We sell 1/10 RC cars and their spares online, and need one standard-size steering servo for the whole family.
It goes into new cars and is also posted singly as a spare, 100,000 a year in all. It is a middle-priced part, so cost counts, but a return costs us more than a better part.

1. It drops into our servo bay: opening 41 x 20.5 mm, 30 mm deep below the faces its ears rest on, with four screws at 49 x 10 mm centres through standard 4.4 mm holes. The output shaft stands on the centre line, 10 mm from the middle, and the lead leaves at that end, where the bay is open with 8 mm free beyond it.
2. At most 50 mm tall with its arm fitted, and at most 65 g.
3. Our steering link has a cup for a 4.8 mm ball and is 8 mm across. The ball sits 18.5 mm from the shaft, about 7 mm above the ears' resting faces. The arm may lean up to 15 degrees from square at straight ahead.
4. It steers 50 degrees each way, with the cup clear of the servo throughout.
5. At 6 V: 0.9 N m at stall for about 7 W, and 60 degrees in 0.2 s without load. The usual running load is 1.5 kg at the ball.
6. It runs from a receiver up to 200 mm away: 4.8 to 6 V, pulses of 1 to 2 ms every 20 ms, JR-pattern plug.
7. Children hold the steering against a kerb. That must not burn it out.
8. It arrives centred, with arm and ball fitted. Other arms with the standard 25-tooth, 5.9 mm spline and M3 screw must fit.
9. It travels in a padded bag, and a 20 N tug on the lead must not break a wire.
10. It lasts 50 hours of driving in dust and on damp grass.
11. The maker is a plastics moulder with a small gear shop. Its finest gear cutter is module 0.3. Assembly is by hand, without measuring or shims.

# The design

Heights are from the servo's underside; x runs from the case's middle toward the lead.

**1. What the link asks of the shaft**

- Stall: 0.9 N m / 18.5 mm = 49 N at the ball.
- Running: 15 N x 18.5 mm = 0.28 N m, so the drive is rated for 0.3 N m.
- Speed: 60 degrees in 0.2 s is 300 degrees a second.

**2. Motor upright, sensor under the output**

The bay leaves a room 17.6 mm wide. A bought brushed motor 17 mm across and 18 mm long stands at the end away from the output. A potentiometer 11 mm square fits beside it, directly under the output shaft. Laying the motor down would save 1 mm of height and need a right-angle gear, so it loses.

The case has three pieces: cover, middle and top. The middle piece has a deck, with motor and board below and gears above. A two-piece tub would need a separate deck plate to carry the gear pins.

**3. A narrow window for the ratio**

The motor gives 4.2 mN m and 16,000 rpm at 6 V. Lead and bridge cost 4% of the torque, and I take the gears at 81%.

- Torque needs at least 0.9 / (0.0042 x 0.96 x 0.81) = about 276:1.
- Speed allows at most 16,000 x 6 / 300 = 320:1, run-up left out.

Three stages of 5:1 give 125:1 and under half the torque. Four stages of 10:50, 11:49, 12:48 and 13:42 give 287.8:1.

**4. Four stages on two pins**

The first three stages are module 0.3 at 9 mm centres; the last is module 0.4 at 11 mm. At module 0.4 the first wheel would be 0.4 x 51.4 = 20.6 mm across, wider than the case. At 0.3 it is 15.4 mm and passes the output shaft's 6 mm neck with 0.29 mm to spare.

The gears between motor and output turn on two hardened 2 mm pins, at x = -1 and -10, each held at both ends. The second pin falls over the motor pinion. It cannot move sideways, because the second wheel has only 0.4 mm beside it. So a hood on the deck covers the motor pinion and carries the pin, and the second wheel is a cup that sits over the hood.

**5. Where steel is needed**

Tooth root stress at stall, as force / (face x module x 0.35):

- First wheel: 2.7 / (0.9 x 0.3 x 0.35) = 29 MPa
- Second wheel: 11.6 / (1.3 x 0.3 x 0.35) = 85 MPa
- Third wheel: 45 / (2 x 0.3 x 0.35) = 214 MPa
- Last pinion on the output wheel: 118 / (3.8 x 0.4 x 0.35) = 222 MPa

Acetal, at about 65 MPa, fails in the last three. The motor pinion and first two wheels are brass and the first pinion is phosphor bronze. The last two stages are 42CrMo4.

**6. The ball hangs beside the case**

A ball on top of the arm would stand 22.7 mm above the ears' faces, where the link wants 7. It would also load the upper bearing with 103 N instead of 46. So the stud points down, with its ball centre 7.3 mm above those faces.

The price is swing. An 8 mm cup meets the side wall 41 degrees from square toward the motor. Straight ahead therefore leans 13 degrees away from the motor, and full lock on the motor side comes at 37 degrees. A stop pin on the output wheel meets a block in the roof 3 degrees further, with the cup still 0.2 mm clear.

**7. Output shaft**

- An MR106ZZ ball bearing in the roof takes up to 108 N: 62 from the teeth and 46 from the ball.
- A sintered bronze bush in the deck takes about 62 N, or 62 / (5 x 2) = 6 MPa over the length left between the chamfers. A second ball bearing there would buy nothing.
- The arm is glass-filled nylon on the 25-tooth spline, held by an M3 screw.

**8. Electronics for a held stall**

A 28 x 17 mm board lies inside the cover. It reads the 5 kilohm potentiometer, whose 220 degrees cover the 188 between stops. The potentiometer's slit key springs from 2.28 mm into a 2.2 mm slot, so it has no play.

After 2 s of stall the controller cuts the current from 1.18 to 0.4 A. Heat in the winding falls from 1.18² x 4.9 = 6.8 W to 0.8 W.

**9. Lead and plug**

The three-core lead passes through a soft strain relief trapped in the seam between cover and middle case. Its 6.6 x 3.8 mm flange cannot pass the 5.2 x 2.6 mm notch, and the seam squeezes its neck by 0.6 mm onto the lead. About 245 mm of lead is free.

**10. No shims**

Each gear shaft floats 0.25 mm. Gears that overlap lie 0.6 mm apart, which absorbs the float and the moulding scatter. Bush and bearing press onto crush ribs.

**Making**

- Case pieces and arm: moulded in PA6-GF30, with 0.5 degree draft. The arm's stud hole is drilled and tapped.
- Strain relief: moulded in TPE, with a slide for the lead's tunnel.
- Pinions and wheels: turned and hobbed from bar. Each compound gear is a pinion whose turned-down teeth press into a broached wheel.
- Output gear: metal injection moulded with spline, slot and stop pin, then tapped, hobbed, tempered and ground.
- Ball stud: cold headed and thread rolled; ball and neck turned; nickel plated.
- Control board: two-layer FR4, with its parts soldered on one side.
- Bought: motor, potentiometer, bearing, bush, pins, screws, and the lead with its plug crimped on.

**Assembly**

1. Press the pinions into their wheels and the motor pinion onto its shaft.
2. Thread the strain relief on the lead; solder lead and motor to the board.
3. Press in the bush; screw in the potentiometer from below.
4. Insert motor and board, with a dab of glue on the motor, solder the potentiometer's legs, seat the strain relief.
5. Slide the first gear under the hood, then push in both pins.
6. Turn the potentiometer's key to suit the output gear's slot. Add the second gear, output gear and third gear, with grease.
7. Press the bearing into the top case, close top and cover, and drive four 1.7 x 30 screws from below.
8. Power the servo. It finds its stop and goes to straight ahead. Screw the ball stud into the arm with thread adhesive, press the arm on the spline there, and drive its M3 screw.

For service, the arm comes off first. The four screws then free top case and cover, and the upper gears lift out. The first gear lies under the hood, so its pin must be drawn before it slides out.

**Check against the brief**

1. Bay: met. The case is 40.4 x 20 mm and goes 27 mm deep; holes and shaft are as asked. The strain relief reaches 4.9 mm into the 8 mm free for the lead.
2. Height: met, 45.4 mm to the stud's tip. Mass: 58 g by estimate, to be weighed.
3. Link: met. Ball 4.8 mm at 18.5 mm, 7.3 mm up, lean 13 degrees.
4. Swing: met. The cup clears the case's corner by 0.5 mm in passing and the wall by 0.8 mm at lock. At the other lock the ball is 3.9 mm in plan from a mounting screw's centre and 2.9 mm above the ear, so a tall screw head could touch the cup. To be tested in the car; if it does, the screws need low heads.
5. Stall torque: not shown. On paper it is 0.94 N m for 7.1 W, but the 5% margin rests on the assumed gear efficiency; under 78%, the motor must be stronger. Speed: 0.18 s at full speed, but the rotor's run-up from rest adds about 0.03 s, a miss. That needs a faster motor, or the buyer's word that only full speed counts. The running load needs 0.28 of the rated 0.3 N m.
6. Supply and reach: met, with 245 mm of lead for 200. At 4.8 V stall torque falls to about 0.75 N m and 60 degrees take 0.22 s at full speed.
7. Held stall: current limit provided; winding temperature to be tested. Too hot, and the 2 s or the 0.4 A must come down.
8. Centred, with standard spline: met, set from the stop; 25 teeth, 5.9 mm, M3.
9. Lead tug and post: to be tested. The neck's grip has to be worked out first, since it alone keeps the tug off the solder.
10. Life: to be tested. The steel pinions run greased on hardened pins without a bush, a pair that can seize if the grease goes. I estimate the last stage's flanks at 1160 of a permissible 1230 MPa at stall. There is no shaft seal, only the bearing's shields and the arm's collar 0.5 mm above the boss, and no gasket in the seams. Both must be added; if the gears wear, the pins need a coating and the last stage a wider face.
11. Maker's limits: met for cutter and assembly, with module 0.3 and no shims. The output gear's metal injection moulding, the stud's cold heading and the control board need outside suppliers, still to be found.

Cost: not costed; to be worked out for 100,000 a year.

Two more questions to the buyer stay open. There is no overload spring, so a hard wheel strike goes straight into the teeth: unless the car's linkage has one, the arm needs it. Play at the output is about 0.9 degrees, or 0.3 mm at the ball: is that close enough?

design.py (build123d, millimetres) builds the pieces and their assembly, and ends with product, the parts list, where each made piece names the folder of its shop programs. Its other words: bodies: what moves as one, the first standing still; joins: how the copies of a body hold; joints: a tree, each at 0 in the pose drawn; couples: gears, screws, belts and cables; cables: drawn only; order: each copy with the way it comes from, and how far; show: about six seconds of the product at work; part_of: the larger machine; yearly: how many are made in a year; spec: the ratings, loads, sizes and flows of such a product; drives: what moves each axis; tools: tool points with their payload. Part 1 of 2:

FILE: design.py
"""Standard-size metal-gear steering servo of a 1/10 RC car, with its horn, ball stud, lead and plug."""

import math

from build123d import *


# The servo's own frame: x along the case toward the lead, z from the cover's face toward the output.
# ---- Case
CASE_L, CASE_W, CORNER_R = 40.4, 20, 0.6
DRAFT = 0.5  # degrees; the case narrows a little toward the cover
WALL = 1.1
COVER_H, BAND_Z, SEAM_Z = 3.1, 24.1, 26.6
BAND_STEP, SEAM_BEVEL = 0.15, 0.15
SCREW_X, SCREW_Y = 18, 7.8
SCREW_D, SCREW_L, SCREW_HEAD_D, SCREW_HEAD_H = 1.7, 30, 3.2, 1.4
SCREW_CLEAR_D, SCREW_PILOT_D, POST_R = 1.9, 1.35, 2
SCREW_PILOT_Z = {-SCREW_X: 32, SCREW_X: 33.2}  # at each end
NOTCH_X, NOTCH_DEPTH = 16.1, 1.4
NOTCH_Y, NOTCH_SIDE = 5.9, 8
LEAD_IN, ROOT_R = 0.3, 0.4  # chamfer at each mouth, radius in inside corners
FIT_GAP = 0.1  # play at each lip, lug and pilot

# ---- Top case
TAB_Z, TAB_T, TAB_SPAN, TAB_W, TAB_R = 27, 2.4, 55.3, 17.8, 0.3
MOUNT_PITCH_X, MOUNT_PITCH_Y, MOUNT_D, MOUNT_SLOT = 49, 10, 4.4, 2.2  # standard servo mount
RIB_T, RIB_END_X, RIB_TOP_Z = 1.2, 23.8, 31.1
SHOULDER_Z, ROOF_Z, ROOF_W = 35.5, 36.1, 17.6
GROOVE_X, GROOVE_W = -2.7, 1.3  # between the two raised plates of the roof
# Side views, as x and z
SHOULDER = [(-CASE_L / 2, 32.6), (GROOVE_X, SHOULDER_Z), (17.3, SHOULDER_Z), (CASE_L / 2, 33.2)]
MOTOR_PLATE = [(-17.4, 32.9), (-14.6, ROOF_Z), (GROOVE_X, ROOF_Z)]
OUTPUT_PLATE = [(GROOVE_X + GROOVE_W, ROOF_Z), (18.1, ROOF_Z), (CASE_L / 2, 33.1)]
SHOULDER_INSIDE = [(-CASE_L / 2, 31.5), (GROOVE_X, SHOULDER_Z - WALL), (17.3, SHOULDER_Z - WALL), (CASE_L / 2, 31.7)]
MOTOR_PLATE_INSIDE = [(-17, 31.7), (-14.1, ROOF_Z - WALL), (GROOVE_X - WALL, ROOF_Z - WALL)]
PIN_CAP_X, PIN_CAP_D, PIN_CAP_Z = -1.4, 3.6, 36.5
BOSS_D, BOSS_TOP_D, BOSS_Z, BOSS_HOLE_D = 14.6, 12.2, 37.9, 8
BOSS_BLEND_R, BOSS_EDGE_R = 1.2, 0.5
CEILING_Z, CENTRE_CEILING_Z = 34.05, 33.6  # where the bearing and the end pin's boss begin, and the centre pin's
STOP_SWING, STOP_Z, STOP_T, STOP_INNER_R = 188, 31.25, 1.4, 5.2
STOP_RIB_X, STOP_RIB_Y, STOP_RIB_L = 4.2, 6.5, 3.4

# ---- Middle case
ROOM_L, ROOM_W = 37.8, 17.6  # at the open end
DECK_UNDER_Z, DECK_Z = 21.3, 22.6
LIP_T, LIP_H = 0.8, 0.8
SIDE_LIPS, END_LIP_L, END_LIP_GAP = [(-15.3, 5.5), (14.2, 15.8)], 11.2, 7.8  # from x to x; the gaps clear the output wheel
HOOD_D, HOOD_ROOF_Z, HOOD_Z, HOOD_WINDOW = 7.6, 25.3, 26.2, 1
PIN_BOSS_D, CENTRE_BOSS_Z, END_BOSS_Z = 4.4, 23.4, 29
CRADLE_T, CRADLE_H, CRADLE_ANGLE = 1, 9, 45
BUSH_BOSS_D, BUSH_BOSS_Z = 10.4, 22.9
POT_RIB_L, POT_RIB_T, POT_BOSS_D = 3.6, 1.15, 4.2
BOARD_RIB_Y, BOARD_KEY, BOARD_KEY_H = 6.4, 0.8, 1.4  # the board rests on two ribs, and a key on each clocks it

# ---- Bottom cover
LUG_L, LUG_T = 2, 0.9
PAD_L, PAD_W, RING_BORE, RING_D, BOARD_PINCH = 2, 1.2, 6.4, 8.2, 0.04  # the floor springs by the pinch

# ---- Shafts and gears
STAGES = [(0.3, 10, 50), (0.3, 11, 49), (0.3, 12, 48), (0.4, 13, 42)]  # module, pinion, wheel; from the motor on
SHIFT, BACKLASH = 0.3, [0.03, 0.03, 0.015, 0.015]  # pinions +, wheels -; backlash a gear, by stage: 0.9 degrees at the output with all play
SPANS = [m * (pinion + wheel) / 2 for m, pinion, wheel in STAGES]
RATIO = math.prod(wheel / pinion for _, pinion, wheel in STAGES)
OUTPUT_X = 10
CENTRE_X = OUTPUT_X - SPANS[3]
END_X = CENTRE_X - SPANS[2]
MOTOR_X = CENTRE_X - SPANS[0] - FIT_GAP / 2  # set out by the play of its pilot
# At stall the centre pin presses on its seats with 24 MPa and bends with 380 MPa.
PIN_D, PIN_EDGE, PIN_PRESS_D, PIN_SLIP_D, PINION_BORE = 2, 0.1, 1.98, 2.01, 2.03  # the bores are reamed
CENTRE_PIN_Z, CENTRE_PIN_L, END_PIN_Z, END_PIN_L, PIN_END_PLAY = 21.85, 14, 26.3, 9, 0.15
PINS = [(CENTRE_X, CENTRE_PIN_Z, CENTRE_PIN_L), (END_X, END_PIN_Z, END_PIN_L)]
# Each shaft floats 0.25 on its hubs. Gears that overlap lie FACE_GAP apart, and 0.3 at the worst ends of their floats; a rim tilts 0.07 at most.
FACE_GAP, HUB_PLAY, HUB_OUT = 0.6, 0.1, 0.1
WHEEL_FACE, OUTPUT_FACE = {1: 0.9, 2: 1.3, 3: 2}, 3.8
WHEEL_Z = {1: CENTRE_BOSS_Z + HUB_PLAY + HUB_OUT}  # undersides; 4 is the output wheel
WHEEL_Z[2] = WHEEL_Z[1] + WHEEL_FACE[1] + FACE_GAP
WHEEL_Z[4] = WHEEL_Z[2] + WHEEL_FACE[2] + FACE_GAP
WHEEL_Z[3] = WHEEL_Z[4] + OUTPUT_FACE + FACE_GAP
CUP_D, CUP_BORE, CUP_H, CUP_WEB = 10.4, 8.4, 5.7, 1.6
PINION_FACE = {1: 2.45, 2: 3.1, 3: OUTPUT_FACE + FACE_GAP}
STUB_L = {1: WHEEL_FACE[1] + HUB_OUT, 2: CUP_WEB + HUB_OUT, 3: WHEEL_FACE[3] + HUB_OUT}  # the turned-down teeth that sit in the wheel
STUB_D = {1: 3.5, 2: 3.8, 3: 5.4}
STUB_PRESS = {1: 0.015, 2: 0.015, 3: 0.02}  # a side; light, so that the bore keeps its size, since the teeth carry the torque
EDGE, TOOTH_EDGE = 0.15, 0.2  # chamfers at the small bores, and where teeth slide into mesh
MOTOR_PINION_Z, MOTOR_PINION_FACE, MOTOR_PINION_BORE = 23.1, 1.9, 1.45

# ---- Output gear, with heights from its lower end
OUTPUT_Z, OUTPUT_L = 20.6, 20.8
JOURNAL_D, JOURNAL_L, NECK_D = 4.98, 2.5, 6
OUTPUT_WHEEL_Z = WHEEL_Z[4] - OUTPUT_Z
COLLAR_D, COLLAR_Z, SEAT_Z = 6.8, 13.3, 16.3
SEAT_D = 5.98  # the bearing slides on, so that closing the case puts no load on its balls
SPLINE_D, SPLINE_ROOT_D, SPLINE_TEETH, SPLINE_LAND, SPLINE_Z = 5.9, 5.4, 25, 0.11, 17.7  # standard 25T servo spline: 90 degree V serration
TAP_D, TAP_DEPTH, TAP_CORE_D, TAP_CORE_DEPTH = 3, 6, 2.5, 10.6
SLOT_L, SLOT_W, SLOT_DEPTH, SLOT_CORE_D = 2.7, 2.2, 3, 2
SLOT_MOUTH_D, TAP_MOUTH_D = 3.6, 3.4
WEB_HUB_D, WEB_RIM_D, WEB_RECESS = 7, 13, 1.2
STOP_R, STOP_PIN_D, STOP_PIN_H, STOP_PIN_ROOT_R = 5.8, 2.5, 2.3, 0.25  # the stop pin is moulded on the wheel

# ---- Bearings
BEARING_BORE, BEARING_D, BEARING_W, BEARING_RACE_D = 6, 10, 3, 7.3  # MR106ZZ
BUSH_BORE, BUSH_D, BUSH_L = 5.01, 8, 2.5  # stock sintered bush 5 x 8 x 2.5, bore G7
BUSH_Z = OUTPUT_Z + JOURNAL_L - HUB_PLAY - BUSH_L
SEAT_PRESS, SEAT_RIBS, SEAT_RIB_W, SEAT_RIB_H = 0.09, 12, 0.8, 0.15  # crush ribs in both moulded seats; the press is on the diameter
BEARING_SEAT_D, BUSH_SEAT_D = BEARING_D - SEAT_PRESS, BUSH_D - SEAT_PRESS

# ---- Horn and ball stud
HORN_FACE_Z, HORN_T, HORN_HUB_D, HORN_TIP_D, HORN_EDGE_R = 44.6, 5.2, 11.7, 7.9, 0.3
HORN_HUB_R, HORN_TIP_R = HORN_HUB_D / 2, HORN_TIP_D / 2
HORN_HOLES, HORN_HOLE_D = (8, 13.4, 18.5), 2.5
HORN_SINK_D = 3.4
RECESS_D, RECESS_DEPTH = 7.6, 2
HORN_COLLAR_D, HORN_COLLAR_H, HORN_CLEAR_D, SPLINE_PRESS = 9, 1, 3.2, 0.02  # the socket is this much tight all round
HORN_ANGLE = 97  # from the case's length
# The ball swings beside the case, so straight ahead leans away from the motor: at full lock a ball cup of 8 mm clears the wall by 0.8,
# and 3 degrees on the stop pin meets its block, with the cup still free.
NEUTRAL, TRAVEL = 77, 50  # the arm at straight ahead, and the commanded swing each way
HORN_CLOCK = 2.5 * 360 / SPLINE_TEETH  # from the stop pin to the arm
STOP_ANGLE = HORN_CLOCK + STOP_SWING / 2  # of the arm, at the stop toward the motor
OUTPUT_ANGLE = HORN_ANGLE - HORN_CLOCK  # of the stop pin
BALL_D, BALL_Z = 4.8, 5.1  # the car's 4.8 ball cups; centre above the flange's face
STUD_D, STUD_L, STUD_TIP_D, STUD_POINT = 3, 6, 2.1, 0.6  # M3, through the arm's whole thickness
DIMPLE_D, DIMPLE_DEPTH = 0.8, 0.2
FLANGE_D, FLANGE_T, STUD_NECK_D, STUD_NECK_Z, STUD_COVE_R = 5.2, 1.3, 2.6, 1.9, 0.5
KEY_AF, KEY_DEPTH, BALL_FLAT_D = 2, 1.8, 2.6
HORN_SCREW_L, HORN_SCREW_HEAD_D, HORN_SCREW_HEAD_H = 6, 5.7, 1.65  # ISO 7380 M3

# ---- Board, motor and potentiometer
BOARD_L, BOARD_W, BOARD_T, BOARD_R, BOARD_X, BOARD_Z = 28, 17, 1, 1, -0.7, 2.3
MOTOR_D, MOTOR_L, MOTOR_NOSE_D, MOTOR_NOSE_H, MOTOR_TAIL_H = 17, 18, 5, 1.4, 1.4
MOTOR_SHAFT_D, MOTOR_SHAFT_OUT, MOTOR_SHAFT_BACK = 1.5, 3.7, 0.8
MOTOR_END_T, MOTOR_EDGE_R, ARMATURE_D, ARMATURE_L, ARMATURE_Z, COMMUTATOR_D, AIR_GAP = 1, 0.6, 11.4, 10, -12.5, 3.2, 0.3
MOTOR_CAP_D, MOTOR_CAP_H = 14.4, 0.5  # the plastic end cap keeps the can off the board's tracks
MOTOR_TAB_Y, MOTOR_TAB_W, MOTOR_TAB_T, MOTOR_TAB_L, MOTOR_TAB_HOLE = 6.2, 1.2, 0.3, 1.8, 1.5
MOTOR_RPM, MOTOR_STALL, MOTOR_OHMS, EFFICIENCY = 16000, 0.0042, 4.9, 0.81  # at 6 V; torque in N m; the train's efficiency
FEED_OHMS = 0.2  # lead and bridge
STALL_SECONDS, HOLD_SHARE = 2, 0.35  # after so long a stall the controller cuts the current to this share
BOARD_HOLE_D = 5.6
POT_SIDE, POT_H, POT_Z, POT_COLLAR_D, POT_COLLAR_H, POT_SWING = 11, 4.5, 19.5, 5.95, 0.8, 220
POT_SHAFT_D, POT_KEY, POT_SHAFT_OUT = 3.5, (2.5, 2.1), 3.7
POT_SLIT, POT_GRIP_W, POT_GRIP_L = 0.5, 2.28, 0.4  # the key's two prongs spring against the slot's flanks
POT_EAR, POT_EAR_T, POT_SCREW_D, POT_SCREW_L, POT_PILOT_D = 8, 1, 2, 5, 1.6
POT_LEG_Y, POT_LEG, POT_LEG_L, POT_PITCH, POT_HOLE_D = 4.4, 0.5, 13.5, 2, 0.9
WIPER_D, WIPER_T, WIPER_Z, UNIT_PLAY = 8, 1.5, -3, 0.05
LEAD_PAD_X, LEAD_PAD_PITCH, LEAD_HOLE_D = 12, 1.8, 0.8

# ---- Strain relief, lead and plug
WIRE_D = 1.3
RELIEF_TIP_X, RELIEF_ROOT, RELIEF_TIP = 25.4, (5.9, 3), (5.2, 2.6)
RELIEF_FLANGE, RELIEF_FLANGE_T, RELIEF_R = (6.6, 3.8), 1.3, 0.3
RELIEF_NECK, RELIEF_INNER_T = (5.2, 2.6), 1
RELIEF_SQUEEZE = 0.6  # the case closes the neck on the lead by this much
PLUG_L, PLUG_W, PLUG_T, PLUG_PITCH = 14.5, 7.9, 2.6, 2.54  # JR servo plug
PLUG_GRIP_L, PLUG_STEP, PLUG_KEY = 5.2, 0.15, 0.6
PLUG_CELL, PLUG_NOSE, PLUG_MOUTH = 1.7, 0.8, 1.1
LANCE_X, LANCE_TIP_X, LANCE_W, WINDOW_END_X = 6.8, 9.3, 1.2, 11
CONTACT_X, CRIMP_D, CONTACT_BORE = 2.5, 1.5, 0.7
PLUG_AT, PLUG_HEADING, PLUG_LEAN = (-49.6, -23.6), -74, 30
LEAD_WAY = [(28.5, -2.8, 10, 140), (32.8, -2.9, 9.6, 95), (37.3, -3.2, 9, 55), (41.4, -2.4, 8.4, 20), (44.4, 1.2, 7.8, -5), (46, 7, 7, -15),
            (47.5, 15.8, 6.2, -15), (47.7, 30.9, 5, -12), (42.1, 46.4, 4, -8), (37.8, 53.4, 3.5, -5), (25, 60.9, 2.6, 0), (15.7, 63.7, 2.2, 0),
            (-3.2, 64.4, 2, 0), (-12.7, 62.8, 2, 0), (-27.5, 57.6, 2, 0), (-36.9, 49.2, 2, 0), (-48.3, 40.7, 2, 0), (-56.4, 34.1, 2.2, -3),
            (-61.8, 27.4, 2.4, -5), (-64.8, 14.7, 2.8, -5), (-64, 2.6, 3.2, -3), (-58.4, -8, 3.6, 5), (-54.6, -13.2, 3.8, 10), (-51.9, -17.9, 4, 20)]

SLOPE = math.tan(math.radians(DRAFT))
WAIST_L, WAIST_W = (size - 2 * BAND_STEP for size in (CASE_L, CASE_W))
FOOT_L, FOOT_W = (size - 2 * SLOPE * (BAND_Z - COVER_H) for size in (WAIST_L, WAIST_W))
SCREWS = [(sx * SCREW_X, sy * SCREW_Y) for sx in (-1, 1) for sy in (-1, 1)]
BOARD_KEY_Y = ROOM_W / 2 - FIT_GAP - BOARD_KEY / 2
ON_BASE = (Align.CENTER, Align.CENTER, Align.MIN)


def level(z):
    return Plane.XY.offset(z)


def hanging(z):
    """A sketch plane at height z that faces down."""
    return Plane((0, 0, z), x_dir=(1, 0, 0), z_dir=(0, 0, -1))


def tip_d(module, teeth, shift):
    return module * (teeth + 2 + 2 * shift)


def root_d(module, teeth, shift):
    return module * (teeth - 2.5 + 2 * shift)


def tooth_form(module, teeth, shift, backlash, tip=None, angle=20, grow=0.0):
    """An involute gear's outline with a tooth on +x; tip cuts the teeth down to that diameter, grow moves the outline outward."""
    alpha, pitch_r = math.radians(angle), module * teeth / 2
    base_r = pitch_r * math.cos(alpha)
    root_r, tip_r = root_d(module, teeth, shift) / 2 + grow, (tip or tip_d(module, teeth, shift)) / 2 + grow
    thickness = module * (math.pi / 2 + 2 * shift * math.tan(alpha)) - backlash + 2 * grow / math.cos(alpha)
    low_r = max(base_r, root_r)

    def involute(a):
        return math.tan(a) - a

    def flank(r, k, side):
        half = thickness / (2 * pitch_r) + involute(alpha) - involute(math.acos(min(base_r / r, 1)))
        turn = 2 * math.pi * k / teeth + side * half
        return r * math.cos(turn), r * math.sin(turn)

    edges, radii = [], (low_r, (low_r + tip_r) / 2, tip_r)
    for k in range(teeth):
        edges += [Edge.make_three_point_arc(*(flank(r, k, side) for r in radii)) for side in (-1, 1)]
        edges += [Edge.make_line(flank(tip_r, k, -1), flank(tip_r, k, 1)), Edge.make_line(flank(root_r, k, 1), flank(root_r, k + 1, -1))]
        if root_r < base_r:
            edges += [Edge.make_line(flank(root_r, k, side), flank(base_r, k, side)) for side in (-1, 1)]
    face = Face(Wire.combine(edges)[0])
    return face if face.normal_at().Z > 0 else -face


def section(points):
    """A closed outline in the xz plane."""
    with BuildSketch(Plane.XZ) as sketch:
        with BuildLine():
            Polyline(*points, close=True)
        make_face()
    return sketch.sketch


def under(line):
    """The side view of all that lies between the top seam and a roof line."""
    return section([(line[0][0], SEAM_Z), *line, (line[-1][0], SEAM_Z)])


def rims(part, z, *diameters):
    """The round edges of these diameters at height z."""
    return [e for e in part.edges().filter_by(GeomType.CIRCLE) if abs(e.arc_center.Z - z) < 0.001 and any(abs(2 * e.radius - d) < 0.015 for d in diameters)]


def edges_at(part, z):
    return part.edges().filter_by(lambda e: all(abs((e @ t).Z - z) < 0.001 for t in (0, 0.5, 1)))


def edge_break(d, z, size, up=1):
    """The section that a chamfer takes off the rim of diameter d on the face at z, which looks up (1) or down (-1)."""
    return section([(d / 2 - size, z), (d / 2 + size, z), (d / 2 + size, z - up * 2 * size)])


def mouth(d, z, up=1):
    """The section of a 90 degree countersink of diameter d in the face at z."""
    return section([(0, z), (d / 2, z), (0, z - up * d / 2)])


def drill_point(d):
    return d / 2 / math.tan(math.radians(59))


def ribbed_seat(d, depth):
    """The room for a ring that is pressed in from above z = 0; ribs of diameter d take up the moulding's scatter."""
    with BuildPart() as seat:
        with BuildSketch():
            Circle(d / 2 + SEAT_RIB_H)
            with PolarLocations(d / 2, SEAT_RIBS):
                Rectangle(4 * SEAT_RIB_H, SEAT_RIB_W, mode=Mode.SUBTRACT)
            Circle(d / 2)
        extrude(amount=-depth)
        revolve(mouth(d + 2 * LEAD_IN, 0), Axis.Z)
        with Locations((0, 0, -depth)):
            Box(2 * d, 2 * d, depth, align=ON_BASE, mode=Mode.INTERSECT)
    return seat.part


# ---------------------------------------------------------------- case
def make_top_case():
    inner_l, inner_w = CASE_L - 2 * WALL, CASE_W - 2 * WALL
    with BuildPart() as skin:
        # sloping shoulders and the two raised plates of the gear roof, trimmed to the drafted outline
        extrude(under(SHOULDER), amount=CASE_W / 2, both=True)
        extrude(under(MOTOR_PLATE), amount=ROOF_W / 2, both=True)
        extrude(under(OUTPUT_PLATE), amount=ROOF_W / 2, both=True)
        with BuildSketch(level(SEAM_Z)):
            RectangleRounded(CASE_L, CASE_W, CORNER_R)
        extrude(amount=BOSS_Z - SEAM_Z, taper=DRAFT, mode=Mode.INTERSECT)
    with BuildPart() as gear_room:
        extrude(under(SHOULDER_INSIDE), amount=CASE_W / 2, both=True)
        extrude(under(MOTOR_PLATE_INSIDE), amount=ROOF_W / 2 - WALL, both=True)
        with BuildSketch(level(SEAM_Z)):
            Rectangle(inner_l, inner_w)
            with Locations(*SCREWS):
                Circle(POST_R, mode=Mode.SUBTRACT)
        extrude(amount=BOSS_Z - SEAM_Z, taper=DRAFT, mode=Mode.INTERSECT)
        fillet([e for e in gear_room.edges().filter_by(GeomType.LINE) if e.center().Z > TAB_Z + TAB_T + WALL and abs(e.center().Y) > ROOF_W / 2 - WALL / 2], ROOT_R)
    bearing_seat = Pos(OUTPUT_X, 0, CEILING_Z) * Rot(180, 0, 0) * ribbed_seat(BEARING_SEAT_D, BEARING_W)
    with BuildPart() as case:
        add(skin.part)
        # mounting tabs with open holes, and a rib on each
        with BuildSketch(level(TAB_Z)):
            RectangleRounded(TAB_SPAN, TAB_W, TAB_R)
            with GridLocations(MOUNT_PITCH_X, MOUNT_PITCH_Y, 2, 2):
                Circle(MOUNT_D / 2, mode=Mode.SUBTRACT)
            with GridLocations(TAB_SPAN, MOUNT_PITCH_Y, 2, 2):
                Rectangle(TAB_SPAN - MOUNT_PITCH_X, MOUNT_SLOT, mode=Mode.SUBTRACT)
        extrude(amount=TAB_T)
        for end in (-1, 1):
            root_x = end * (CASE_L / 2 - 0.2)
            extrude(section([(root_x, TAB_Z + TAB_T), (end * RIB_END_X, TAB_Z + TAB_T), (root_x, RIB_TOP_Z)]), amount=RIB_T / 2, both=True)
        # boss over the output bearing, cap over the centre pin
        with Locations((OUTPUT_X, 0, ROOF_Z)):
            Cone(BOSS_D / 2, BOSS_TOP_D / 2, BOSS_Z - ROOF_Z, align=ON_BASE)
        with BuildSketch(level(SHOULDER_Z)):
            with Locations((PIN_CAP_X, 0)):
                Circle(PIN_CAP_D / 2)
            with Locations((GROOVE_X, 0)):
                Rectangle(PIN_CAP_D, PIN_CAP_D, align=(Align.MAX, Align.CENTER), mode=Mode.SUBTRACT)
        extrude(amount=PIN_CAP_Z - SHOULDER_Z)
        fillet(rims(case, BOSS_Z, BOSS_TOP_D), BOSS_EDGE_R)
        fillet(rims(case, ROOF_Z, BOSS_D), BOSS_BLEND_R)
        add(gear_room.part, mode=Mode.SUBTRACT)
        # bosses for the bearing and both pins
        with BuildSketch(level(CEILING_Z)):
            with Locations((OUTPUT_X, 0)):
                Circle(BOSS_TOP_D / 2)
            with Locations((END_X, 0)):
                Circle(PIN_BOSS_D / 2)
        extrude(amount=SHOULDER_Z - CEILING_Z)
        with Locations((CENTRE_X, 0, CENTRE_CEILING_Z)):
            Cylinder(PIN_BOSS_D / 2, SHOULDER_Z - CENTRE_CEILING_Z, align=ON_BASE)
        # two blocks that the stop pin meets, each with a buttress
        with BuildSketch(level(STOP_Z)):
            for side in (-1, 1):
                with Locations(Location((OUTPUT_X, 0), side * STOP_SWING / 2)):
                    with Locations((STOP_INNER_R, side * (STOP_PIN_D + STOP_T) / 2)):
                        Rectangle(CASE_W / 2 - STOP_INNER_R - 0.2, STOP_T, align=(Align.MIN, Align.CENTER))
                with Locations((STOP_RIB_X, side * STOP_RIB_Y)):
                    Rectangle(STOP_RIB_L, STOP_T, align=(Align.MIN, Align.CENTER))
        extrude(amount=SHOULDER_Z - STOP_Z - 0.5, taper=-DRAFT)
        # bearing seat, pin holes and screw pilots
        add(bearing_seat, mode=Mode.SUBTRACT)
        with Locations((OUTPUT_X, 0, CEILING_Z)):
            Cylinder(BOSS_HOLE_D / 2, BOSS_Z - CEILING_Z, align=ON_BASE, mode=Mode.SUBTRACT)
        for x, z, length in PINS:
            with Locations((x, 0, CENTRE_CEILING_Z)):
                Cylinder(PIN_SLIP_D / 2, z + length + PIN_END_PLAY - CENTRE_CEILING_Z, align=ON_BASE, mode=Mode.SUBTRACT)
        for x, y in SCREWS:
            with Locations((x, y, SEAM_Z)):
                Cylinder(SCREW_PILOT_D / 2, SCREW_PILOT_Z[x] - SEAM_Z, align=ON_BASE, mode=Mode.SUBTRACT)
        chamfer(rims(case, CEILING_Z, PIN_SLIP_D) + rims(case, CENTRE_CEILING_Z, PIN_SLIP_D), EDGE)
        chamfer(rims(case, SEAM_Z, SCREW_PILOT_D), LEAD_IN)
    return case.part


def make_middle_case():
    lip_l, lip_w = (size - 2 * (WALL + FIT_GAP + LIP_T) for size in (CASE_L, CASE_W))
    pot_boss_x, cradle_r, nose_r = OUTPUT_X - POT_EAR, MOTOR_D / 2 + FIT_GAP, (MOTOR_NOSE_D + FIT_GAP) / 2
    rib_end_y = POT_SIDE / 2 + FIT_GAP + POT_RIB_L
    bush_seat = Pos(OUTPUT_X, 0, BUSH_BOSS_Z) * ribbed_seat(BUSH_SEAT_D, BUSH_BOSS_Z - BUSH_Z)
    with BuildPart() as room:  # under the deck, with a post in each corner
        with BuildSketch(level(COVER_H)):
            Rectangle(ROOM_L, ROOM_W)
        extrude(amount=DECK_UNDER_Z - COVER_H, taper=DRAFT)
        with Locations(*[(x, y, COVER_H) for x, y in SCREWS]):
            Cone(POST_R, POST_R + SLOPE * (DECK_Z - COVER_H), DECK_Z - COVER_H, align=ON_BASE, mode=Mode.SUBTRACT)
        fillet(edges_at(room, DECK_UNDER_Z), ROOT_R)
    with BuildPart() as tray:  # over the deck
        with BuildSketch(hanging(SEAM_Z)):
            Rectangle(lip_l, lip_w)
        extrude(amount=SEAM_Z - DECK_Z, taper=DRAFT)
        with Locations(*[(x, y, DECK_Z) for x, y in SCREWS]):
            Cone(POST_R + SLOPE * (SEAM_Z - DECK_Z), POST_R, SEAM_Z - DECK_Z, align=ON_BASE, mode=Mode.SUBTRACT)
        fillet(edges_at(tray, DECK_Z), ROOT_R)
    with BuildPart() as case:
        # drafted walls under a band where the mould parts; both seams are bevelled
        with BuildSketch(hanging(BAND_Z)):
            RectangleRounded(WAIST_L, WAIST_W, CORNER_R - BAND_STEP)
        extrude(amount=BAND_Z - COVER_H, taper=DRAFT)
        with BuildSketch(level(BAND_Z)):
            RectangleRounded(CASE_L, CASE_W, CORNER_R)
        extrude(amount=SEAM_Z - BAND_Z)
        with BuildSketch(hanging(BAND_Z)):
            RectangleRounded(CASE_L, CASE_W, CORNER_R)
        extrude(amount=2 * BAND_STEP, taper=45)
        chamfer(case.edges().group_by(Axis.Z)[0] + case.edges().group_by(Axis.Z)[-1], SEAM_BEVEL)
        # lips that locate the top case
        with BuildSketch(level(SEAM_Z)):
            for start, end in SIDE_LIPS:
                with Locations((start, 0)), GridLocations(0, lip_w + LIP_T, 1, 2):
                    Rectangle(end - start, LIP_T, align=(Align.MIN, Align.CENTER))
            with GridLocations(lip_l + LIP_T, 0, 2, 1):
                Rectangle(LIP_T, END_LIP_L)
            with Locations((lip_l / 2, 0)):
                Rectangle(4 * LIP_T, END_LIP_GAP, mode=Mode.SUBTRACT)
        extrude(amount=LIP_H)
        lip_tops = case.edges().group_by(Axis.Z)[-1]
        chamfer([e for e in lip_tops if abs(e.center().X) > lip_l / 2 + LIP_T - 0.01 or abs(e.center().Y) > lip_w / 2 + LIP_T - 0.01], LEAD_IN)
        add(tray.part, mode=Mode.SUBTRACT)
        add(room.part, mode=Mode.SUBTRACT)
        # motor cradle: an arc, tied to both side walls
        with BuildSketch(hanging(DECK_UNDER_Z)):
            with BuildLine():
                inside = CenterArc((MOTOR_X, 0), cradle_r, -CRADLE_ANGLE, 2 * CRADLE_ANGLE)
                x, y = (inside @ 1).X, (inside @ 1).Y
                back_x = x + CRADLE_T
                back_y = math.sqrt((cradle_r + CRADLE_T) ** 2 - (back_x - MOTOR_X) ** 2)
                for side in (-1, 1):
                    Polyline((x, side * y), (x, side * (ROOM_W / 2 + 0.3)), (back_x, side * (ROOM_W / 2 + 0.3)), (back_x, side * back_y))
                ThreePointArc((back_x, back_y), (MOTOR_X + cradle_r + CRADLE_T, 0), (back_x, -back_y))
            make_face()
        extrude(amount=CRADLE_H, taper=DRAFT)
        # potentiometer seat: screw boss tied to the cradle, and a rib at each flank
        with BuildSketch(hanging(DECK_UNDER_Z)):
            with Locations((pot_boss_x, 0)):
                Circle(POT_BOSS_D / 2)
                Rectangle(pot_boss_x - MOTOR_X - cradle_r - CRADLE_T / 2, POT_BOSS_D / 2, align=(Align.MAX, Align.CENTER))
        extrude(amount=DECK_UNDER_Z - POT_Z + POT_H - POT_EAR_T, taper=DRAFT)
        with BuildSketch(hanging(DECK_UNDER_Z)):
            with Locations((OUTPUT_X, 0)):
                with GridLocations(0, POT_SIDE + 2 * FIT_GAP + POT_RIB_L, 1, 2):
                    Rectangle(POT_RIB_T, POT_RIB_L)
        extrude(amount=DECK_UNDER_Z - POT_Z + POT_H / 2, taper=DRAFT)
        # both ribs run on, narrower, to carry the board, and end in its keys
        with BuildSketch(hanging(DECK_UNDER_Z)):
            with Locations((OUTPUT_X, 0)), GridLocations(0, BOARD_RIB_Y + rib_end_y, 1, 2):
                Rectangle(POT_RIB_T, rib_end_y - BOARD_RIB_Y)
        extrude(amount=DECK_UNDER_Z - BOARD_Z - BOARD_T, taper=DRAFT)
        with BuildSketch(hanging(BOARD_Z + BOARD_T)):
            with Locations((OUTPUT_X, 0)), GridLocations(0, 2 * BOARD_KEY_Y, 1, 2):
                Rectangle(BOARD_KEY, BOARD_KEY)
        extrude(amount=BOARD_KEY_H)
        chamfer(case.edges().group_by(Axis.Z)[0], TOOTH_EDGE)
        # bosses for the bush and the centre pin
        with Locations((OUTPUT_X, 0, POT_Z)):
            Cylinder(BUSH_BOSS_D / 2, BUSH_BOSS_Z - POT_Z, align=ON_BASE)
        with Locations((CENTRE_X, 0, DECK_Z)):
            Cylinder(PIN_BOSS_D / 2, CENTRE_BOSS_Z - DECK_Z, align=ON_BASE)
        # hood over the motor pinion, open toward the first wheel; it carries the end pin
        with BuildSketch(level(DECK_Z)):
            with Locations((MOTOR_X, 0)):
                Circle(HOOD_D / 2)
            with Locations((MOTOR_X + HOOD_WINDOW, 0)):
                Rectangle(HOOD_D, HOOD_D, align=(Align.MIN, Align.CENTER), mode=Mode.SUBTRACT)
        extrude(amount=HOOD_Z - DECK_Z, taper=DRAFT)
        with Locations((MOTOR_X, 0, HOOD_ROOF_Z)):
            Cylinder(MOTOR_NOSE_D / 2 - 0.1, HOOD_Z - HOOD_ROOF_Z, align=ON_BASE)
        with BuildSketch(level(HOOD_ROOF_Z)):
            with Locations((END_X, 0)):
                Circle(PIN_BOSS_D / 2)
        extrude(amount=END_BOSS_Z - HOOD_ROOF_Z)
        with Locations((MOTOR_X, 0, DECK_UNDER_Z)):
            Cone(nose_r, nose_r - SLOPE * (HOOD_ROOF_Z - DECK_UNDER_Z), HOOD_ROOF_Z - DECK_UNDER_Z, align=ON_BASE, mode=Mode.SUBTRACT)
            Cone(nose_r + LEAD_IN, nose_r - LEAD_IN, 2 * LEAD_IN, align=ON_BASE, mode=Mode.SUBTRACT)
        # seats and holes
        with Locations((OUTPUT_X, 0, POT_Z)):
            Cylinder((POT_COLLAR_D + FIT_GAP) / 2, BUSH_Z - POT_Z, align=ON_BASE, mode=Mode.SUBTRACT)
        add(bush_seat, mode=Mode.SUBTRACT)
        for x, z, length in PINS:
            with Locations((x, 0, z)):
                Cylinder(PIN_PRESS_D / 2, length, align=ON_BASE, mode=Mode.SUBTRACT)
        with Locations((pot_boss_x, 0, POT_Z - POT_H)):
            Cylinder(POT_PILOT_D / 2, POT_SCREW_L + 0.8, align=ON_BASE, mode=Mode.SUBTRACT)
        with Locations(*[(x, y, COVER_H) for x, y in SCREWS]):
            Cone(SCREW_CLEAR_D / 2 + SLOPE * (BAND_Z - COVER_H), SCREW_CLEAR_D / 2, BAND_Z - COVER_H, align=ON_BASE, mode=Mode.SUBTRACT)
            Cylinder(SCREW_CLEAR_D / 2, SEAM_Z - COVER_H, align=ON_BASE, mode=Mode.SUBTRACT)
        chamfer(rims(case, POT_Z, POT_COLLAR_D + FIT_GAP) + rims(case, END_BOSS_Z, PIN_PRESS_D) + rims(case, POT_Z - POT_H + POT_EAR_T, POT_PILOT_D), LEAD_IN)
        chamfer(rims(case, CENTRE_BOSS_Z, PIN_PRESS_D), EDGE)
        # half of the notch for the strain relief
        with Locations((FOOT_L / 2, 0, COVER_H)):
            Box(3 * WALL, *RELIEF_NECK, mode=Mode.SUBTRACT)
    return case.part


def make_bottom_cover():
    lug_x, lug_y = ROOM_L / 2 - FIT_GAP, SCREW_Y - POST_R - FIT_GAP
    with BuildPart() as cover:
        with BuildSketch(hanging(COVER_H)):
            RectangleRounded(FOOT_L, FOOT_W, CORNER_R - BAND_STEP)
        extrude(amount=COVER_H, taper=DRAFT)
        # corner notches for the screw heads
        with BuildSketch():
            with GridLocations(2 * NOTCH_X + NOTCH_SIDE, 2 * NOTCH_Y + NOTCH_SIDE, 2, 2):
                RectangleRounded(NOTCH_SIDE, NOTCH_SIDE, SCREW_HEAD_D / 2)
        extrude(amount=NOTCH_DEPTH, mode=Mode.SUBTRACT)
        # hollow for the board
        with BuildSketch(level(WALL)):
            Rectangle(ROOM_L, ROOM_W)
            with GridLocations(2 * (NOTCH_X - WALL) + NOTCH_SIDE, 2 * (NOTCH_Y - WALL) + NOTCH_SIDE, 2, 2):
                RectangleRounded(NOTCH_SIDE, NOTCH_SIDE, SCREW_HEAD_D / 2 + WALL, mode=Mode.SUBTRACT)
        extrude(amount=COVER_H - WALL, mode=Mode.SUBTRACT)
        fillet(edges_at(cover, WALL), ROOT_R)
        # lugs that locate it between the middle case's end walls and posts
        with BuildSketch(level(WALL)):
            with GridLocations(2 * lug_x - LUG_T, 2 * lug_y - LUG_L, 2, 2):
                Rectangle(LUG_T, LUG_L)
        extrude(amount=COVER_H + LIP_H - WALL)
        lug_tops = cover.edges().group_by(Axis.Z)[-1]
        chamfer([e for e in lug_tops if abs(e.center().X) > lug_x - 0.01 or abs(e.center().Y) > lug_y - 0.01], LEAD_IN)
        # they are tied to the walls up to the seam
        with BuildSketch(level(WALL)):
            with GridLocations(2 * lug_x, 2 * lug_y - LUG_L, 2, 2):
                Rectangle(LUG_T, LUG_L)
        extrude(amount=COVER_H - WALL)
        # two pads pinch the board on the middle case's ribs; a ring pinches board and motor against the deck
        with BuildSketch(level(WALL)):
            with Locations((OUTPUT_X, 0)), GridLocations(0, 2 * BOARD_RIB_Y + PAD_W, 1, 2):
                Rectangle(PAD_L, PAD_W)
            with Locations((MOTOR_X, 0)):
                Circle(RING_D / 2)
                Circle(RING_BORE / 2, mode=Mode.SUBTRACT)
        extrude(amount=BOARD_Z + BOARD_PINCH - WALL)
        with Locations(*SCREWS):
            Cylinder(SCREW_CLEAR_D / 2, COVER_H, align=ON_BASE, mode=Mode.SUBTRACT)
        chamfer(rims(cover, NOTCH_DEPTH, SCREW_CLEAR_D), EDGE)
        # half of the notch for the strain relief
        with Locations((FOOT_L / 2, 0, COVER_H)):
            Box(3 * WALL, *RELIEF_NECK, mode=Mode.SUBTRACT)
    return cover.part


def make_strain_relief():
    """Along x from the case's outer wall."""
    wall = (FOOT_L - ROOM_L) / 2 + FIT_GAP
    with BuildPart() as relief:
        with BuildSketch(Plane.YZ.offset(RELIEF_FLANGE_T)):
            RectangleRounded(*RELIEF_ROOT, RELIEF_R)
        with BuildSketch(Plane.YZ.offset(RELIEF_TIP_X - FOOT_L / 2)):
            RectangleRounded(*RELIEF_TIP, RELIEF_R)
        loft()
        with BuildSketch(Plane.YZ.offset(FIT_GAP / 2)):
            RectangleRounded(*RELIEF_FLANGE, RELIEF_R)
        extrude(amount=RELIEF_FLANGE_T - FIT_GAP / 2)
        # neck in the wall and flange behind it
        with BuildSketch(Plane.YZ.offset(-wall)):
            Rectangle(RELIEF_NECK[0], RELIEF_NECK[1] + RELIEF_SQUEEZE)
        extrude(amount=wall + FIT_GAP)
        with BuildSketch(Plane.YZ.offset(-wall)):
            RectangleRounded(*RELIEF_FLANGE, RELIEF_R)
        extrude(amount=-RELIEF_INNER_T)
        with BuildSketch(Plane.YZ):
            SlotOverall(3 * WIRE_D, WIRE_D)
        extrude(amount=RELIEF_TIP_X, both=True, mode=Mode.SUBTRACT)
    return relief.part


# ---------------------------------------------------------------- gear train
def pinion_form(stage, **cut):
    module, teeth, _ = STAGES[stage]
    return tooth_form(module, teeth, SHIFT, BACKLASH[stage], **cut)


def wheel_form(stage):
    module, _, teeth = STAGES[stage]
    return tooth_form(module, teeth, -SHIFT, BACKLASH[stage])


def stub_form(n, grow=0.0):
    return pinion_form(n, tip=STUB_D[n], grow=grow)


def pinion(n):
    """The pinion of compound gear n; z = 0 is the shoulder that its wheel is pressed against."""
    module, teeth, _ = STAGES[n]
    with BuildPart() as gear:
        extrude(pinion_form(n), amount=PINION_FACE[n])
        extrude(stub_form(n), amount=-STUB_L[n])
        with Locations((0, 0, -STUB_L[n])):
            Cylinder(PINION_BORE / 2, STUB_L[n] + PINION_FACE[n], align=ON_BASE, mode=Mode.SUBTRACT)
        chamfer(rims(gear, PINION_FACE[n], PINION_BORE) + rims(gear, -STUB_L[n], PINION_BORE), EDGE)
        revolve(edge_break(tip_d(module, teeth, SHIFT), PINION_FACE[n], TOOTH_EDGE), Axis.Z, mode=Mode.SUBTRACT)
        revolve(edge_break(STUB_D[n], -STUB_L[n], LEAD_IN, up=-1), Axis.Z, mode=Mode.SUBTRACT)
    return gear.part


def flat_wheel(n):
    """The wheel of compound gear n, broached to take its pinion's teeth from above."""
    with BuildPart() as gear:
        extrude(wheel_form(n - 1), amount=WHEEL_FACE[n])
        extrude(stub_form(n, -STUB_PRESS[n]), amount=WHEEL_FACE[n], mode=Mode.SUBTRACT)
        revolve(mouth(STUB_D[n] - LEAD_IN, WHEEL_FACE[n]), Axis.Z, mode=Mode.SUBTRACT)
    return gear.part


def make_first_pinion():
    return pinion(1)


def make_second_pinion():
    return pinion(2)


def make_third_pinion():
    return pinion(3)


def make_first_wheel():
    return flat_wheel(1)


def make_third_wheel():
    return flat_wheel(3)


def make_second_wheel():
    """A cup that sits over the deck's hood, with its teeth on the rim."""
    with BuildPart() as gear:
        extrude(wheel_form(1), amount=WHEEL_FACE[2])
        Cylinder(CUP_D / 2, CUP_H, align=ON_BASE)
        Cylinder(CUP_BORE / 2, CUP_H - CUP_WEB, align=ON_BASE, mode=Mode.SUBTRACT)
        chamfer(rims(gear, CUP_H, CUP_D), LEAD_IN)
        extrude(stub_form(2, -STUB_PRESS[2]), amount=CUP_H, mode=Mode.SUBTRACT)
        revolve(mouth(STUB_D[2] - LEAD_IN, CUP_H), Axis.Z, mode=Mode.SUBTRACT)
    return gear.part


def make_motor_pinion():
    with BuildPart() as gear:
        extrude(pinion_form(0), amount=MOTOR_PINION_FACE)
        Cylinder(MOTOR_PINION_BORE / 2, MOTOR_PINION_FACE, align=ON_BASE, mode=Mode.SUBTRACT)
        chamfer(rims(gear, 0, MOTOR_PINION_BORE), EDGE)
    return gear.part


def spline_form(phase=0.0, grow=0.0):
    """The serration's outline, with a tooth at the angle phase."""
    pitch, corners = 2 * math.pi / SPLINE_TEETH, []
    for k in range(SPLINE_TEETH):
        for d, middle in ((SPLINE_D, k), (SPLINE_ROOT_D, k + 0.5)):
            for side in (-1, 1):
                turn = math.radians(phase) + middle * pitch + side * SPLINE_LAND / d
                corners.append(((d / 2 + grow) * math.cos(turn), (d / 2 + grow) * math.sin(turn)))
    with BuildSketch() as spline:
        Polygon(*corners, align=None)
    return spline.sketch


def make_output_gear(rim=None, stock=0.0, thread=TAP_D):
    """As moulded it has a plain rim, stock on journal and seat, and no thread."""
    journal_d, seat_d, wheel_top = JOURNAL_D + 2 * stock, SEAT_D + 2 * stock, OUTPUT_WHEEL_Z + OUTPUT_FACE
    spline = spline_form(HORN_CLOCK)
    with BuildPart() as gear:
        # journal, neck past the first wheel, collar under the bearing, bearing seat
        revolve(section([(0, 0), (journal_d / 2, 0), (journal_d / 2, JOURNAL_L), (NECK_D / 2, JOURNAL_L), (NECK_D / 2, OUTPUT_WHEEL_Z),
                         (COLLAR_D / 2, OUTPUT_WHEEL_Z), (COLLAR_D / 2, COLLAR_Z), (seat_d / 2, COLLAR_Z), (seat_d / 2, SEAT_Z),
                         (SPLINE_D / 2, SEAT_Z + LEAD_IN), (SPLINE_D / 2, SPLINE_Z), (0, SPLINE_Z)]), Axis.Z)
        chamfer(rims(gear, 0, journal_d), LEAD_IN + stock)
        # wheel, cored to an even web, with the stop pin on top
        extrude(Pos(0, 0, OUTPUT_WHEEL_Z) * (rim or wheel_form(3)), amount=OUTPUT_FACE)
        revolve(section([(NECK_D / 2, OUTPUT_WHEEL_Z), (WEB_HUB_D / 2, OUTPUT_WHEEL_Z + WEB_RECESS), (WEB_RIM_D / 2 - ROOT_R, OUTPUT_WHEEL_Z + WEB_RECESS),
                         (WEB_RIM_D / 2, OUTPUT_WHEEL_Z)]), Axis.Z, mode=Mode.SUBTRACT)
        with Locations((STOP_R, 0, wheel_top)):
            Cylinder(STOP_PIN_D / 2, STOP_PIN_H, align=ON_BASE)
        fillet(rims(gear, wheel_top, STOP_PIN_D, COLLAR_D), STOP_PIN_ROOT_R)
        chamfer(rims(gear, wheel_top + STOP_PIN_H, STOP_PIN_D), LEAD_IN)
        # serration for the horn
        extrude(Pos(0, 0, SPLINE_Z) * spline, amount=OUTPUT_L - SPLINE_Z)
        revolve(edge_break(SPLINE_D, OUTPUT_L, LEAD_IN), Axis.Z, mode=Mode.SUBTRACT)
        # cored through: thread for the horn screw above, slot for the potentiometer's key below
        with Locations((0, 0, OUTPUT_L)):
            Hole(thread / 2, TAP_DEPTH)
            Hole(TAP_CORE_D / 2, TAP_CORE_DEPTH)
            Hole(SLOT_CORE_D / 2, OUTPUT_L)
        Box(SLOT_L, SLOT_W, SLOT_DEPTH, align=ON_BASE, mode=Mode.SUBTRACT)
        revolve(mouth(TAP_MOUTH_D, OUTPUT_L), Axis.Z, mode=Mode.SUBTRACT)
        revolve(mouth(SLOT_MOUTH_D, 0, up=-1), Axis.Z, mode=Mode.SUBTRACT)
    return gear.part


# ---------------------------------------------------------------- horn
def make_horn(stud_hole=STUD_D):
    """The arm lies along +x; z = 0 is its underside."""
    socket_top = OUTPUT_Z + OUTPUT_L - (HORN_FACE_Z - HORN_T)
    lean = math.asin((HORN_HUB_R - HORN_TIP_R) / HORN_HOLES[2])
    with BuildPart() as horn:
        with BuildSketch():
            with BuildLine():
                hub, tip = [[(x + r * math.sin(lean), side * r * math.cos(lean)) for side in (1, -1)] for x, r in ((0, HORN_HUB_R), (HORN_HOLES[2], HORN_TIP_R))]
                ThreePointArc(hub[0], (-HORN_HUB_R, 0), hub[1])
                Line(hub[1], tip[1])
                ThreePointArc(tip[1], (HORN_HOLES[2] + HORN_TIP_R, 0), tip[0])
                Line(tip[0], hub[0])
            make_face()
        extrude(amount=HORN_T, taper=DRAFT)
        fillet(horn.edges().group_by(Axis.Z)[-1], HORN_EDGE_R)
        # collar and splined socket
        with Locations((0, 0, -HORN_COLLAR_H)):
            Cylinder(HORN_COLLAR_D / 2, HORN_COLLAR_H, align=ON_BASE)
            Cone(SPLINE_D / 2 + LEAD_IN, SPLINE_D / 2 - 2 * LEAD_IN, 3 * LEAD_IN, align=ON_BASE, mode=Mode.SUBTRACT)
        extrude(Pos(0, 0, socket_top) * spline_form(grow=-SPLINE_PRESS), amount=-socket_top - HORN_COLLAR_H, mode=Mode.SUBTRACT)
        # recess for the screw, two spare holes, and the tapped hole for the stud
        with Locations((0, 0, HORN_T)):
            CounterBoreHole(HORN_CLEAR_D / 2, RECESS_D / 2, RECESS_DEPTH)
        with Locations((HORN_HOLES[0], 0, HORN_T)):
            CounterSinkHole(HORN_HOLE_D / 2, HORN_SINK_D / 2, counter_sink_angle=60)
        with Locations((HORN_HOLES[1], 0, HORN_T)):
            Hole(HORN_HOLE_D / 2)
        with Locations((HORN_HOLES[2], 0, HORN_T)):
            Hole(stud_hole / 2)
        fillet(rims(horn, 0, HORN_COLLAR_D) + rims(horn, HORN_T - RECESS_DEPTH, RECESS_D), ROOT_R)
        with Locations((HORN_HOLES[2], 0, 0)):
            Cone(STUD_D / 2 + LEAD_IN, STUD_D / 2 - 2 * LEAD_IN, 3 * LEAD_IN, align=ON_BASE, mode=Mode.SUBTRACT)
    return horn.part


BALL_TOP_Z = BALL_Z + math.sqrt(BALL_D**2 - BALL_FLAT_D**2) / 2
BALL_FOOT_Z = BALL_Z - math.sqrt(BALL_D**2 - STUD_NECK_D**2) / 2


def make_ball_stud():
    """z = 0 is the flange's face; the shank points to -z."""
    with BuildPart() as stud:
        with BuildSketch(Plane.XZ) as outline:
            with BuildLine():
                Polyline((BALL_FLAT_D / 2, BALL_TOP_Z), (0, BALL_TOP_Z), (0, DIMPLE_DEPTH - STUD_L), (DIMPLE_D / 2, -STUD_L), (STUD_TIP_D / 2, -STUD_L),
                         (STUD_D / 2, STUD_POINT - STUD_L), (STUD_D / 2, 0), (FLANGE_D / 2, 0), (FLANGE_D / 2, FLANGE_T), (STUD_NECK_D / 2, STUD_NECK_Z), (STUD_NECK_D / 2, BALL_FOOT_Z))
                ThreePointArc((STUD_NECK_D / 2, BALL_FOOT_Z), (BALL_D / 2, BALL_Z), (BALL_FLAT_D / 2, BALL_TOP_Z))
            make_face()
            fillet([v for v in outline.vertices() if abs(v.X - STUD_NECK_D / 2) < 0.001 and v.Y < BALL_Z], STUD_COVE_R)
        revolve(axis=Axis.Z)
        with BuildSketch(level(BALL_TOP_Z)):  # socket for a 2 mm key
            RegularPolygon(KEY_AF / 2, 6, major_radius=False)
        extrude(amount=-KEY_DEPTH, mode=Mode.SUBTRACT)
    return stud.part


def board_outline():
    """With a notch in each long edge for the keys of the middle case."""
    with BuildSketch() as outline:
        with Locations((BOARD_X, 0)):
            RectangleRounded(BOARD_L, BOARD_W, BOARD_R)
        for side in (-1, 1):
            SlotCenterPoint((OUTPUT_X, side * BOARD_W / 2), (OUTPUT_X, side * (BOARD_KEY_Y - BOARD_KEY / 2)), BOARD_KEY + 2 * FIT_GAP, mode=Mode.SUBTRACT)
    return outline.sketch


def make_board():
    """Its parts stand on top, beside the motor; motor and potentiometer are soldered from the cover's side."""
    outline = board_outline()
    with BuildPart() as board:
        with BuildSketch():
            add(outline)
            with Locations((MOTOR_X, 0)):
                Circle(BOARD_HOLE_D / 2, mode=Mode.SUBTRACT)
                with GridLocations(0, 2 * MOTOR_TAB_Y, 1, 2):
                    Circle(MOTOR_TAB_HOLE / 2, mode=Mode.SUBTRACT)
            with Locations((LEAD_PAD_X, 0)), GridLocations(0, LEAD_PAD_PITCH, 1, 3):
                Circle(LEAD_HOLE_D / 2, mode=Mode.SUBTRACT)
            with Locations((OUTPUT_X, POT_LEG_Y)), GridLocations(POT_PITCH, 0, 3, 1):
                Circle(POT_HOLE_D / 2, mode=Mode.SUBTRACT)
        extrude(amount=BOARD_T)
    return board.part

# ---------------------------------------------------------------- bought parts
def make_motor():
    """Can with its magnets, bearings and tabs; z = 0 is the front face."""
    with BuildPart() as can:
        with Locations((0, 0, MOTOR_CAP_H - MOTOR_L)):
            Cylinder(MOTOR_D / 2, MOTOR_L - MOTOR_CAP_H, align=ON_BASE)
        with Locations((0, 0, -MOTOR_L)):
            Cylinder(MOTOR_CAP_D / 2, MOTOR_CAP_H, align=ON_BASE)
        fillet(rims(can, 0, MOTOR_D), MOTOR_EDGE_R)
        with Locations((0, 0, -MOTOR_L - MOTOR_TAIL_H)):
            Cylinder(MOTOR_NOSE_D / 2, MOTOR_TAIL_H + MOTOR_L + MOTOR_NOSE_H, align=ON_BASE)
        chamfer(rims(can, MOTOR_NOSE_H, MOTOR_NOSE_D) + rims(can, -MOTOR_L - MOTOR_TAIL_H, MOTOR_NOSE_D), LEAD_IN)
        with Locations((0, 0, -MOTOR_L - MOTOR_TAB_L)):
            with GridLocations(0, 2 * MOTOR_TAB_Y, 1, 2):
                Box(MOTOR_TAB_W, MOTOR_TAB_T, MOTOR_TAB_L, align=ON_BASE)
        with Locations((0, 0, MOTOR_END_T - MOTOR_L)):
            Cylinder(ARMATURE_D / 2 + AIR_GAP, MOTOR_L - 2 * MOTOR_END_T, align=ON_BASE, mode=Mode.SUBTRACT)
        with Locations((0, 0, -MOTOR_L - MOTOR_SHAFT_BACK - UNIT_PLAY)):
            Cylinder((MOTOR_SHAFT_D + UNIT_PLAY) / 2, 2 * MOTOR_L, align=ON_BASE, mode=Mode.SUBTRACT)
    return can.part


def make_motor_rotor():
    """Shaft, commutator and three-pole armature."""
    with BuildPart() as rotor:
        with Locations((0, 0, -MOTOR_L - MOTOR_SHAFT_BACK)):
            Cylinder(MOTOR_SHAFT_D / 2, MOTOR_SHAFT_BACK + MOTOR_L + MOTOR_SHAFT_OUT, align=ON_BASE)
        chamfer(rims(rotor, MOTOR_SHAFT_OUT, MOTOR_SHAFT_D), EDGE)
        with Locations((0, 0, -MOTOR_L / 2)):
            Cylinder(COMMUTATOR_D / 2, MOTOR_L - 2 * (MOTOR_END_T + UNIT_PLAY))
        with BuildSketch(level(ARMATURE_Z)):
            Circle(ARMATURE_D / 2)
            with PolarLocations(ARMATURE_D / 2, 3):
                Rectangle(ARMATURE_D / 2, ARMATURE_D / 10, mode=Mode.SUBTRACT)
        extrude(amount=ARMATURE_L)
    return rotor.part


def make_potentiometer():
    """z = 0 is the face that bears on the deck."""
    with BuildPart() as pot:
        with BuildSketch():
            RectangleRounded(POT_SIDE, POT_SIDE, 1)
        extrude(amount=-POT_H)
        Cylinder(POT_COLLAR_D / 2, POT_COLLAR_H, align=ON_BASE)
        with BuildSketch(level(-POT_H)):
            SlotCenterPoint((-POT_EAR / 2, 0), (-POT_EAR, 0), POT_BOSS_D)
            with Locations((-POT_EAR, 0)):
                Circle(POT_SCREW_D / 2 + 0.1, mode=Mode.SUBTRACT)
        extrude(amount=POT_EAR_T)
        with Locations((0, POT_LEG_Y, -POT_H - POT_LEG_L)), GridLocations(POT_PITCH, 0, 3, 1):
            Box(POT_LEG, POT_LEG, POT_LEG_L, align=ON_BASE)
        chamfer(pot.edges().group_by(Axis.Z)[0], EDGE)
        with Locations((0, 0, WIPER_Z - UNIT_PLAY)):
            Cylinder(WIPER_D / 2 + UNIT_PLAY, WIPER_T + 2 * UNIT_PLAY, align=ON_BASE, mode=Mode.SUBTRACT)
            Cylinder((POT_SHAFT_D + UNIT_PLAY) / 2, POT_H, align=ON_BASE, mode=Mode.SUBTRACT)
    return pot.part


def make_potentiometer_shaft():
    """Wiper disc and flatted shaft, slit into two prongs."""
    length, width = POT_KEY
    grip_z = POT_SHAFT_OUT - 2 * LEAD_IN
    with BuildPart() as shaft:
        with Locations((0, 0, WIPER_Z)):
            Cylinder(WIPER_D / 2, WIPER_T, align=ON_BASE)
            Cylinder(POT_SHAFT_D / 2, POT_COLLAR_H - WIPER_Z, align=ON_BASE)
        with BuildSketch(Plane.YZ):
            Polygon((POT_SLIT / 2, POT_COLLAR_H), (width / 2, POT_COLLAR_H), (width / 2, grip_z - POT_GRIP_L - LEAD_IN), (POT_GRIP_W / 2, grip_z - POT_GRIP_L),
                    (POT_GRIP_W / 2, grip_z), (POT_GRIP_W / 2 - LEAD_IN, POT_SHAFT_OUT), (POT_SLIT / 2, POT_SHAFT_OUT), align=None)
            mirror(about=Plane.YZ)
        extrude(amount=length / 2, both=True)
    return shaft.part


def ring(bore, outside):
    with BuildPart() as race:
        Cylinder(outside / 2, BEARING_W, align=ON_BASE)
        Cylinder(bore / 2, BEARING_W, align=ON_BASE, mode=Mode.SUBTRACT)
    return race.part


def make_bearing_inner_ring():
    return ring(BEARING_BORE, BEARING_RACE_D)


def make_bearing_outer_ring():
    return ring(BEARING_RACE_D + 2 * UNIT_PLAY, BEARING_D)


def make_bush():
    with BuildPart() as bush:
        Cylinder(BUSH_D / 2, BUSH_L, align=ON_BASE)
        chamfer(bush.edges().filter_by(GeomType.CIRCLE), LEAD_IN)
        Cylinder(BUSH_BORE / 2, BUSH_L, align=ON_BASE, mode=Mode.SUBTRACT)
        chamfer(rims(bush, 0, BUSH_BORE) + rims(bush, BUSH_L, BUSH_BORE), PIN_EDGE)
    return bush.part


def gear_pin(length):
    with BuildPart() as pin:
        Cylinder(PIN_D / 2, length, align=ON_BASE)
        chamfer(pin.edges().filter_by(GeomType.CIRCLE), PIN_EDGE)
    return pin.part


def make_centre_pin():
    return gear_pin(CENTRE_PIN_L)


def make_end_pin():
    return gear_pin(END_PIN_L)


def tapping_screw(d, length, head_d, head_h):
    with BuildPart() as screw:
        Cylinder(head_d / 2, head_h, align=ON_BASE)
        fillet(rims(screw, head_h, head_d), 0.6 * head_h)
        revolve(section([(0, 0), (d / 2, 0), (d / 2, 0.8 * d - length), (0.1 * d, -length), (0, -length)]), Axis.Z)
        with BuildSketch(level(head_h)):
            Rectangle(d, 0.25 * d)
            Rectangle(0.25 * d, d)
        extrude(amount=-0.6 * head_h, mode=Mode.SUBTRACT)
    return screw.part


def make_case_screw():
    return tapping_screw(SCREW_D, SCREW_L, SCREW_HEAD_D, SCREW_HEAD_H)


def make_potentiometer_screw():
    return tapping_screw(POT_SCREW_D, POT_SCREW_L, 3.8, 1.66)


def make_horn_screw():
    with BuildPart() as screw:
        with BuildSketch(Plane.XZ):
            with BuildLine():
                rim, crown = (HORN_SCREW_HEAD_D / 2, 0.3), (1.35, HORN_SCREW_HEAD_H)
                Polyline(crown, (0, HORN_SCREW_HEAD_H), (0, -HORN_SCREW_L), (1.15, -HORN_SCREW_L), (TAP_D / 2, 0.35 - HORN_SCREW_L), (TAP_D / 2, 0), (rim[0], 0), rim)
                RadiusArc(rim, crown, -3)
            make_face()
        revolve(axis=Axis.Z)
        with BuildSketch(level(HORN_SCREW_HEAD_H)):
            RegularPolygon(KEY_AF / 2, 6, major_radius=False)
        extrude(amount=-1.1, mode=Mode.SUBTRACT)
    return screw.part


def make_plug():
    """Along +x from the end that the wires enter; the latch windows face -z."""
    with BuildPart() as plug:
        with BuildSketch(Plane.YZ):
            Rectangle(PLUG_W - 2 * PLUG_STEP, PLUG_T)
        extrude(amount=PLUG_L)
        chamfer(plug.edges().filter_by(Axis.X).group_by(Axis.Z)[-1], PLUG_KEY)
        with BuildSketch(Plane.YZ):
            Rectangle(PLUG_W, PLUG_T)
        extrude(amount=PLUG_GRIP_L)
        with BuildSketch(Plane.YZ):
            with GridLocations(PLUG_PITCH, 0, 3, 1):
                Rectangle(PLUG_CELL, PLUG_CELL)
        extrude(amount=PLUG_L - PLUG_NOSE, mode=Mode.SUBTRACT)
        with BuildSketch(Plane.YZ):
            with GridLocations(PLUG_PITCH, 0, 3, 1):
                Rectangle(PLUG_MOUTH, PLUG_MOUTH)
        extrude(amount=PLUG_L, mode=Mode.SUBTRACT)
        with BuildSketch(level(-PLUG_T / 2)):
            with Locations((LANCE_X, 0)):
                Rectangle(WINDOW_END_X - LANCE_X, 2 * PLUG_PITCH + PLUG_CELL + 0.3, align=(Align.MIN, Align.CENTER))
                with GridLocations(0, PLUG_PITCH, 1, 3):
                    Rectangle(LANCE_TIP_X - LANCE_X, LANCE_W, align=(Align.MIN, Align.CENTER), mode=Mode.SUBTRACT)
        extrude(amount=(PLUG_T - PLUG_CELL) / 2 + 0.1, mode=Mode.SUBTRACT)
    return plug.part
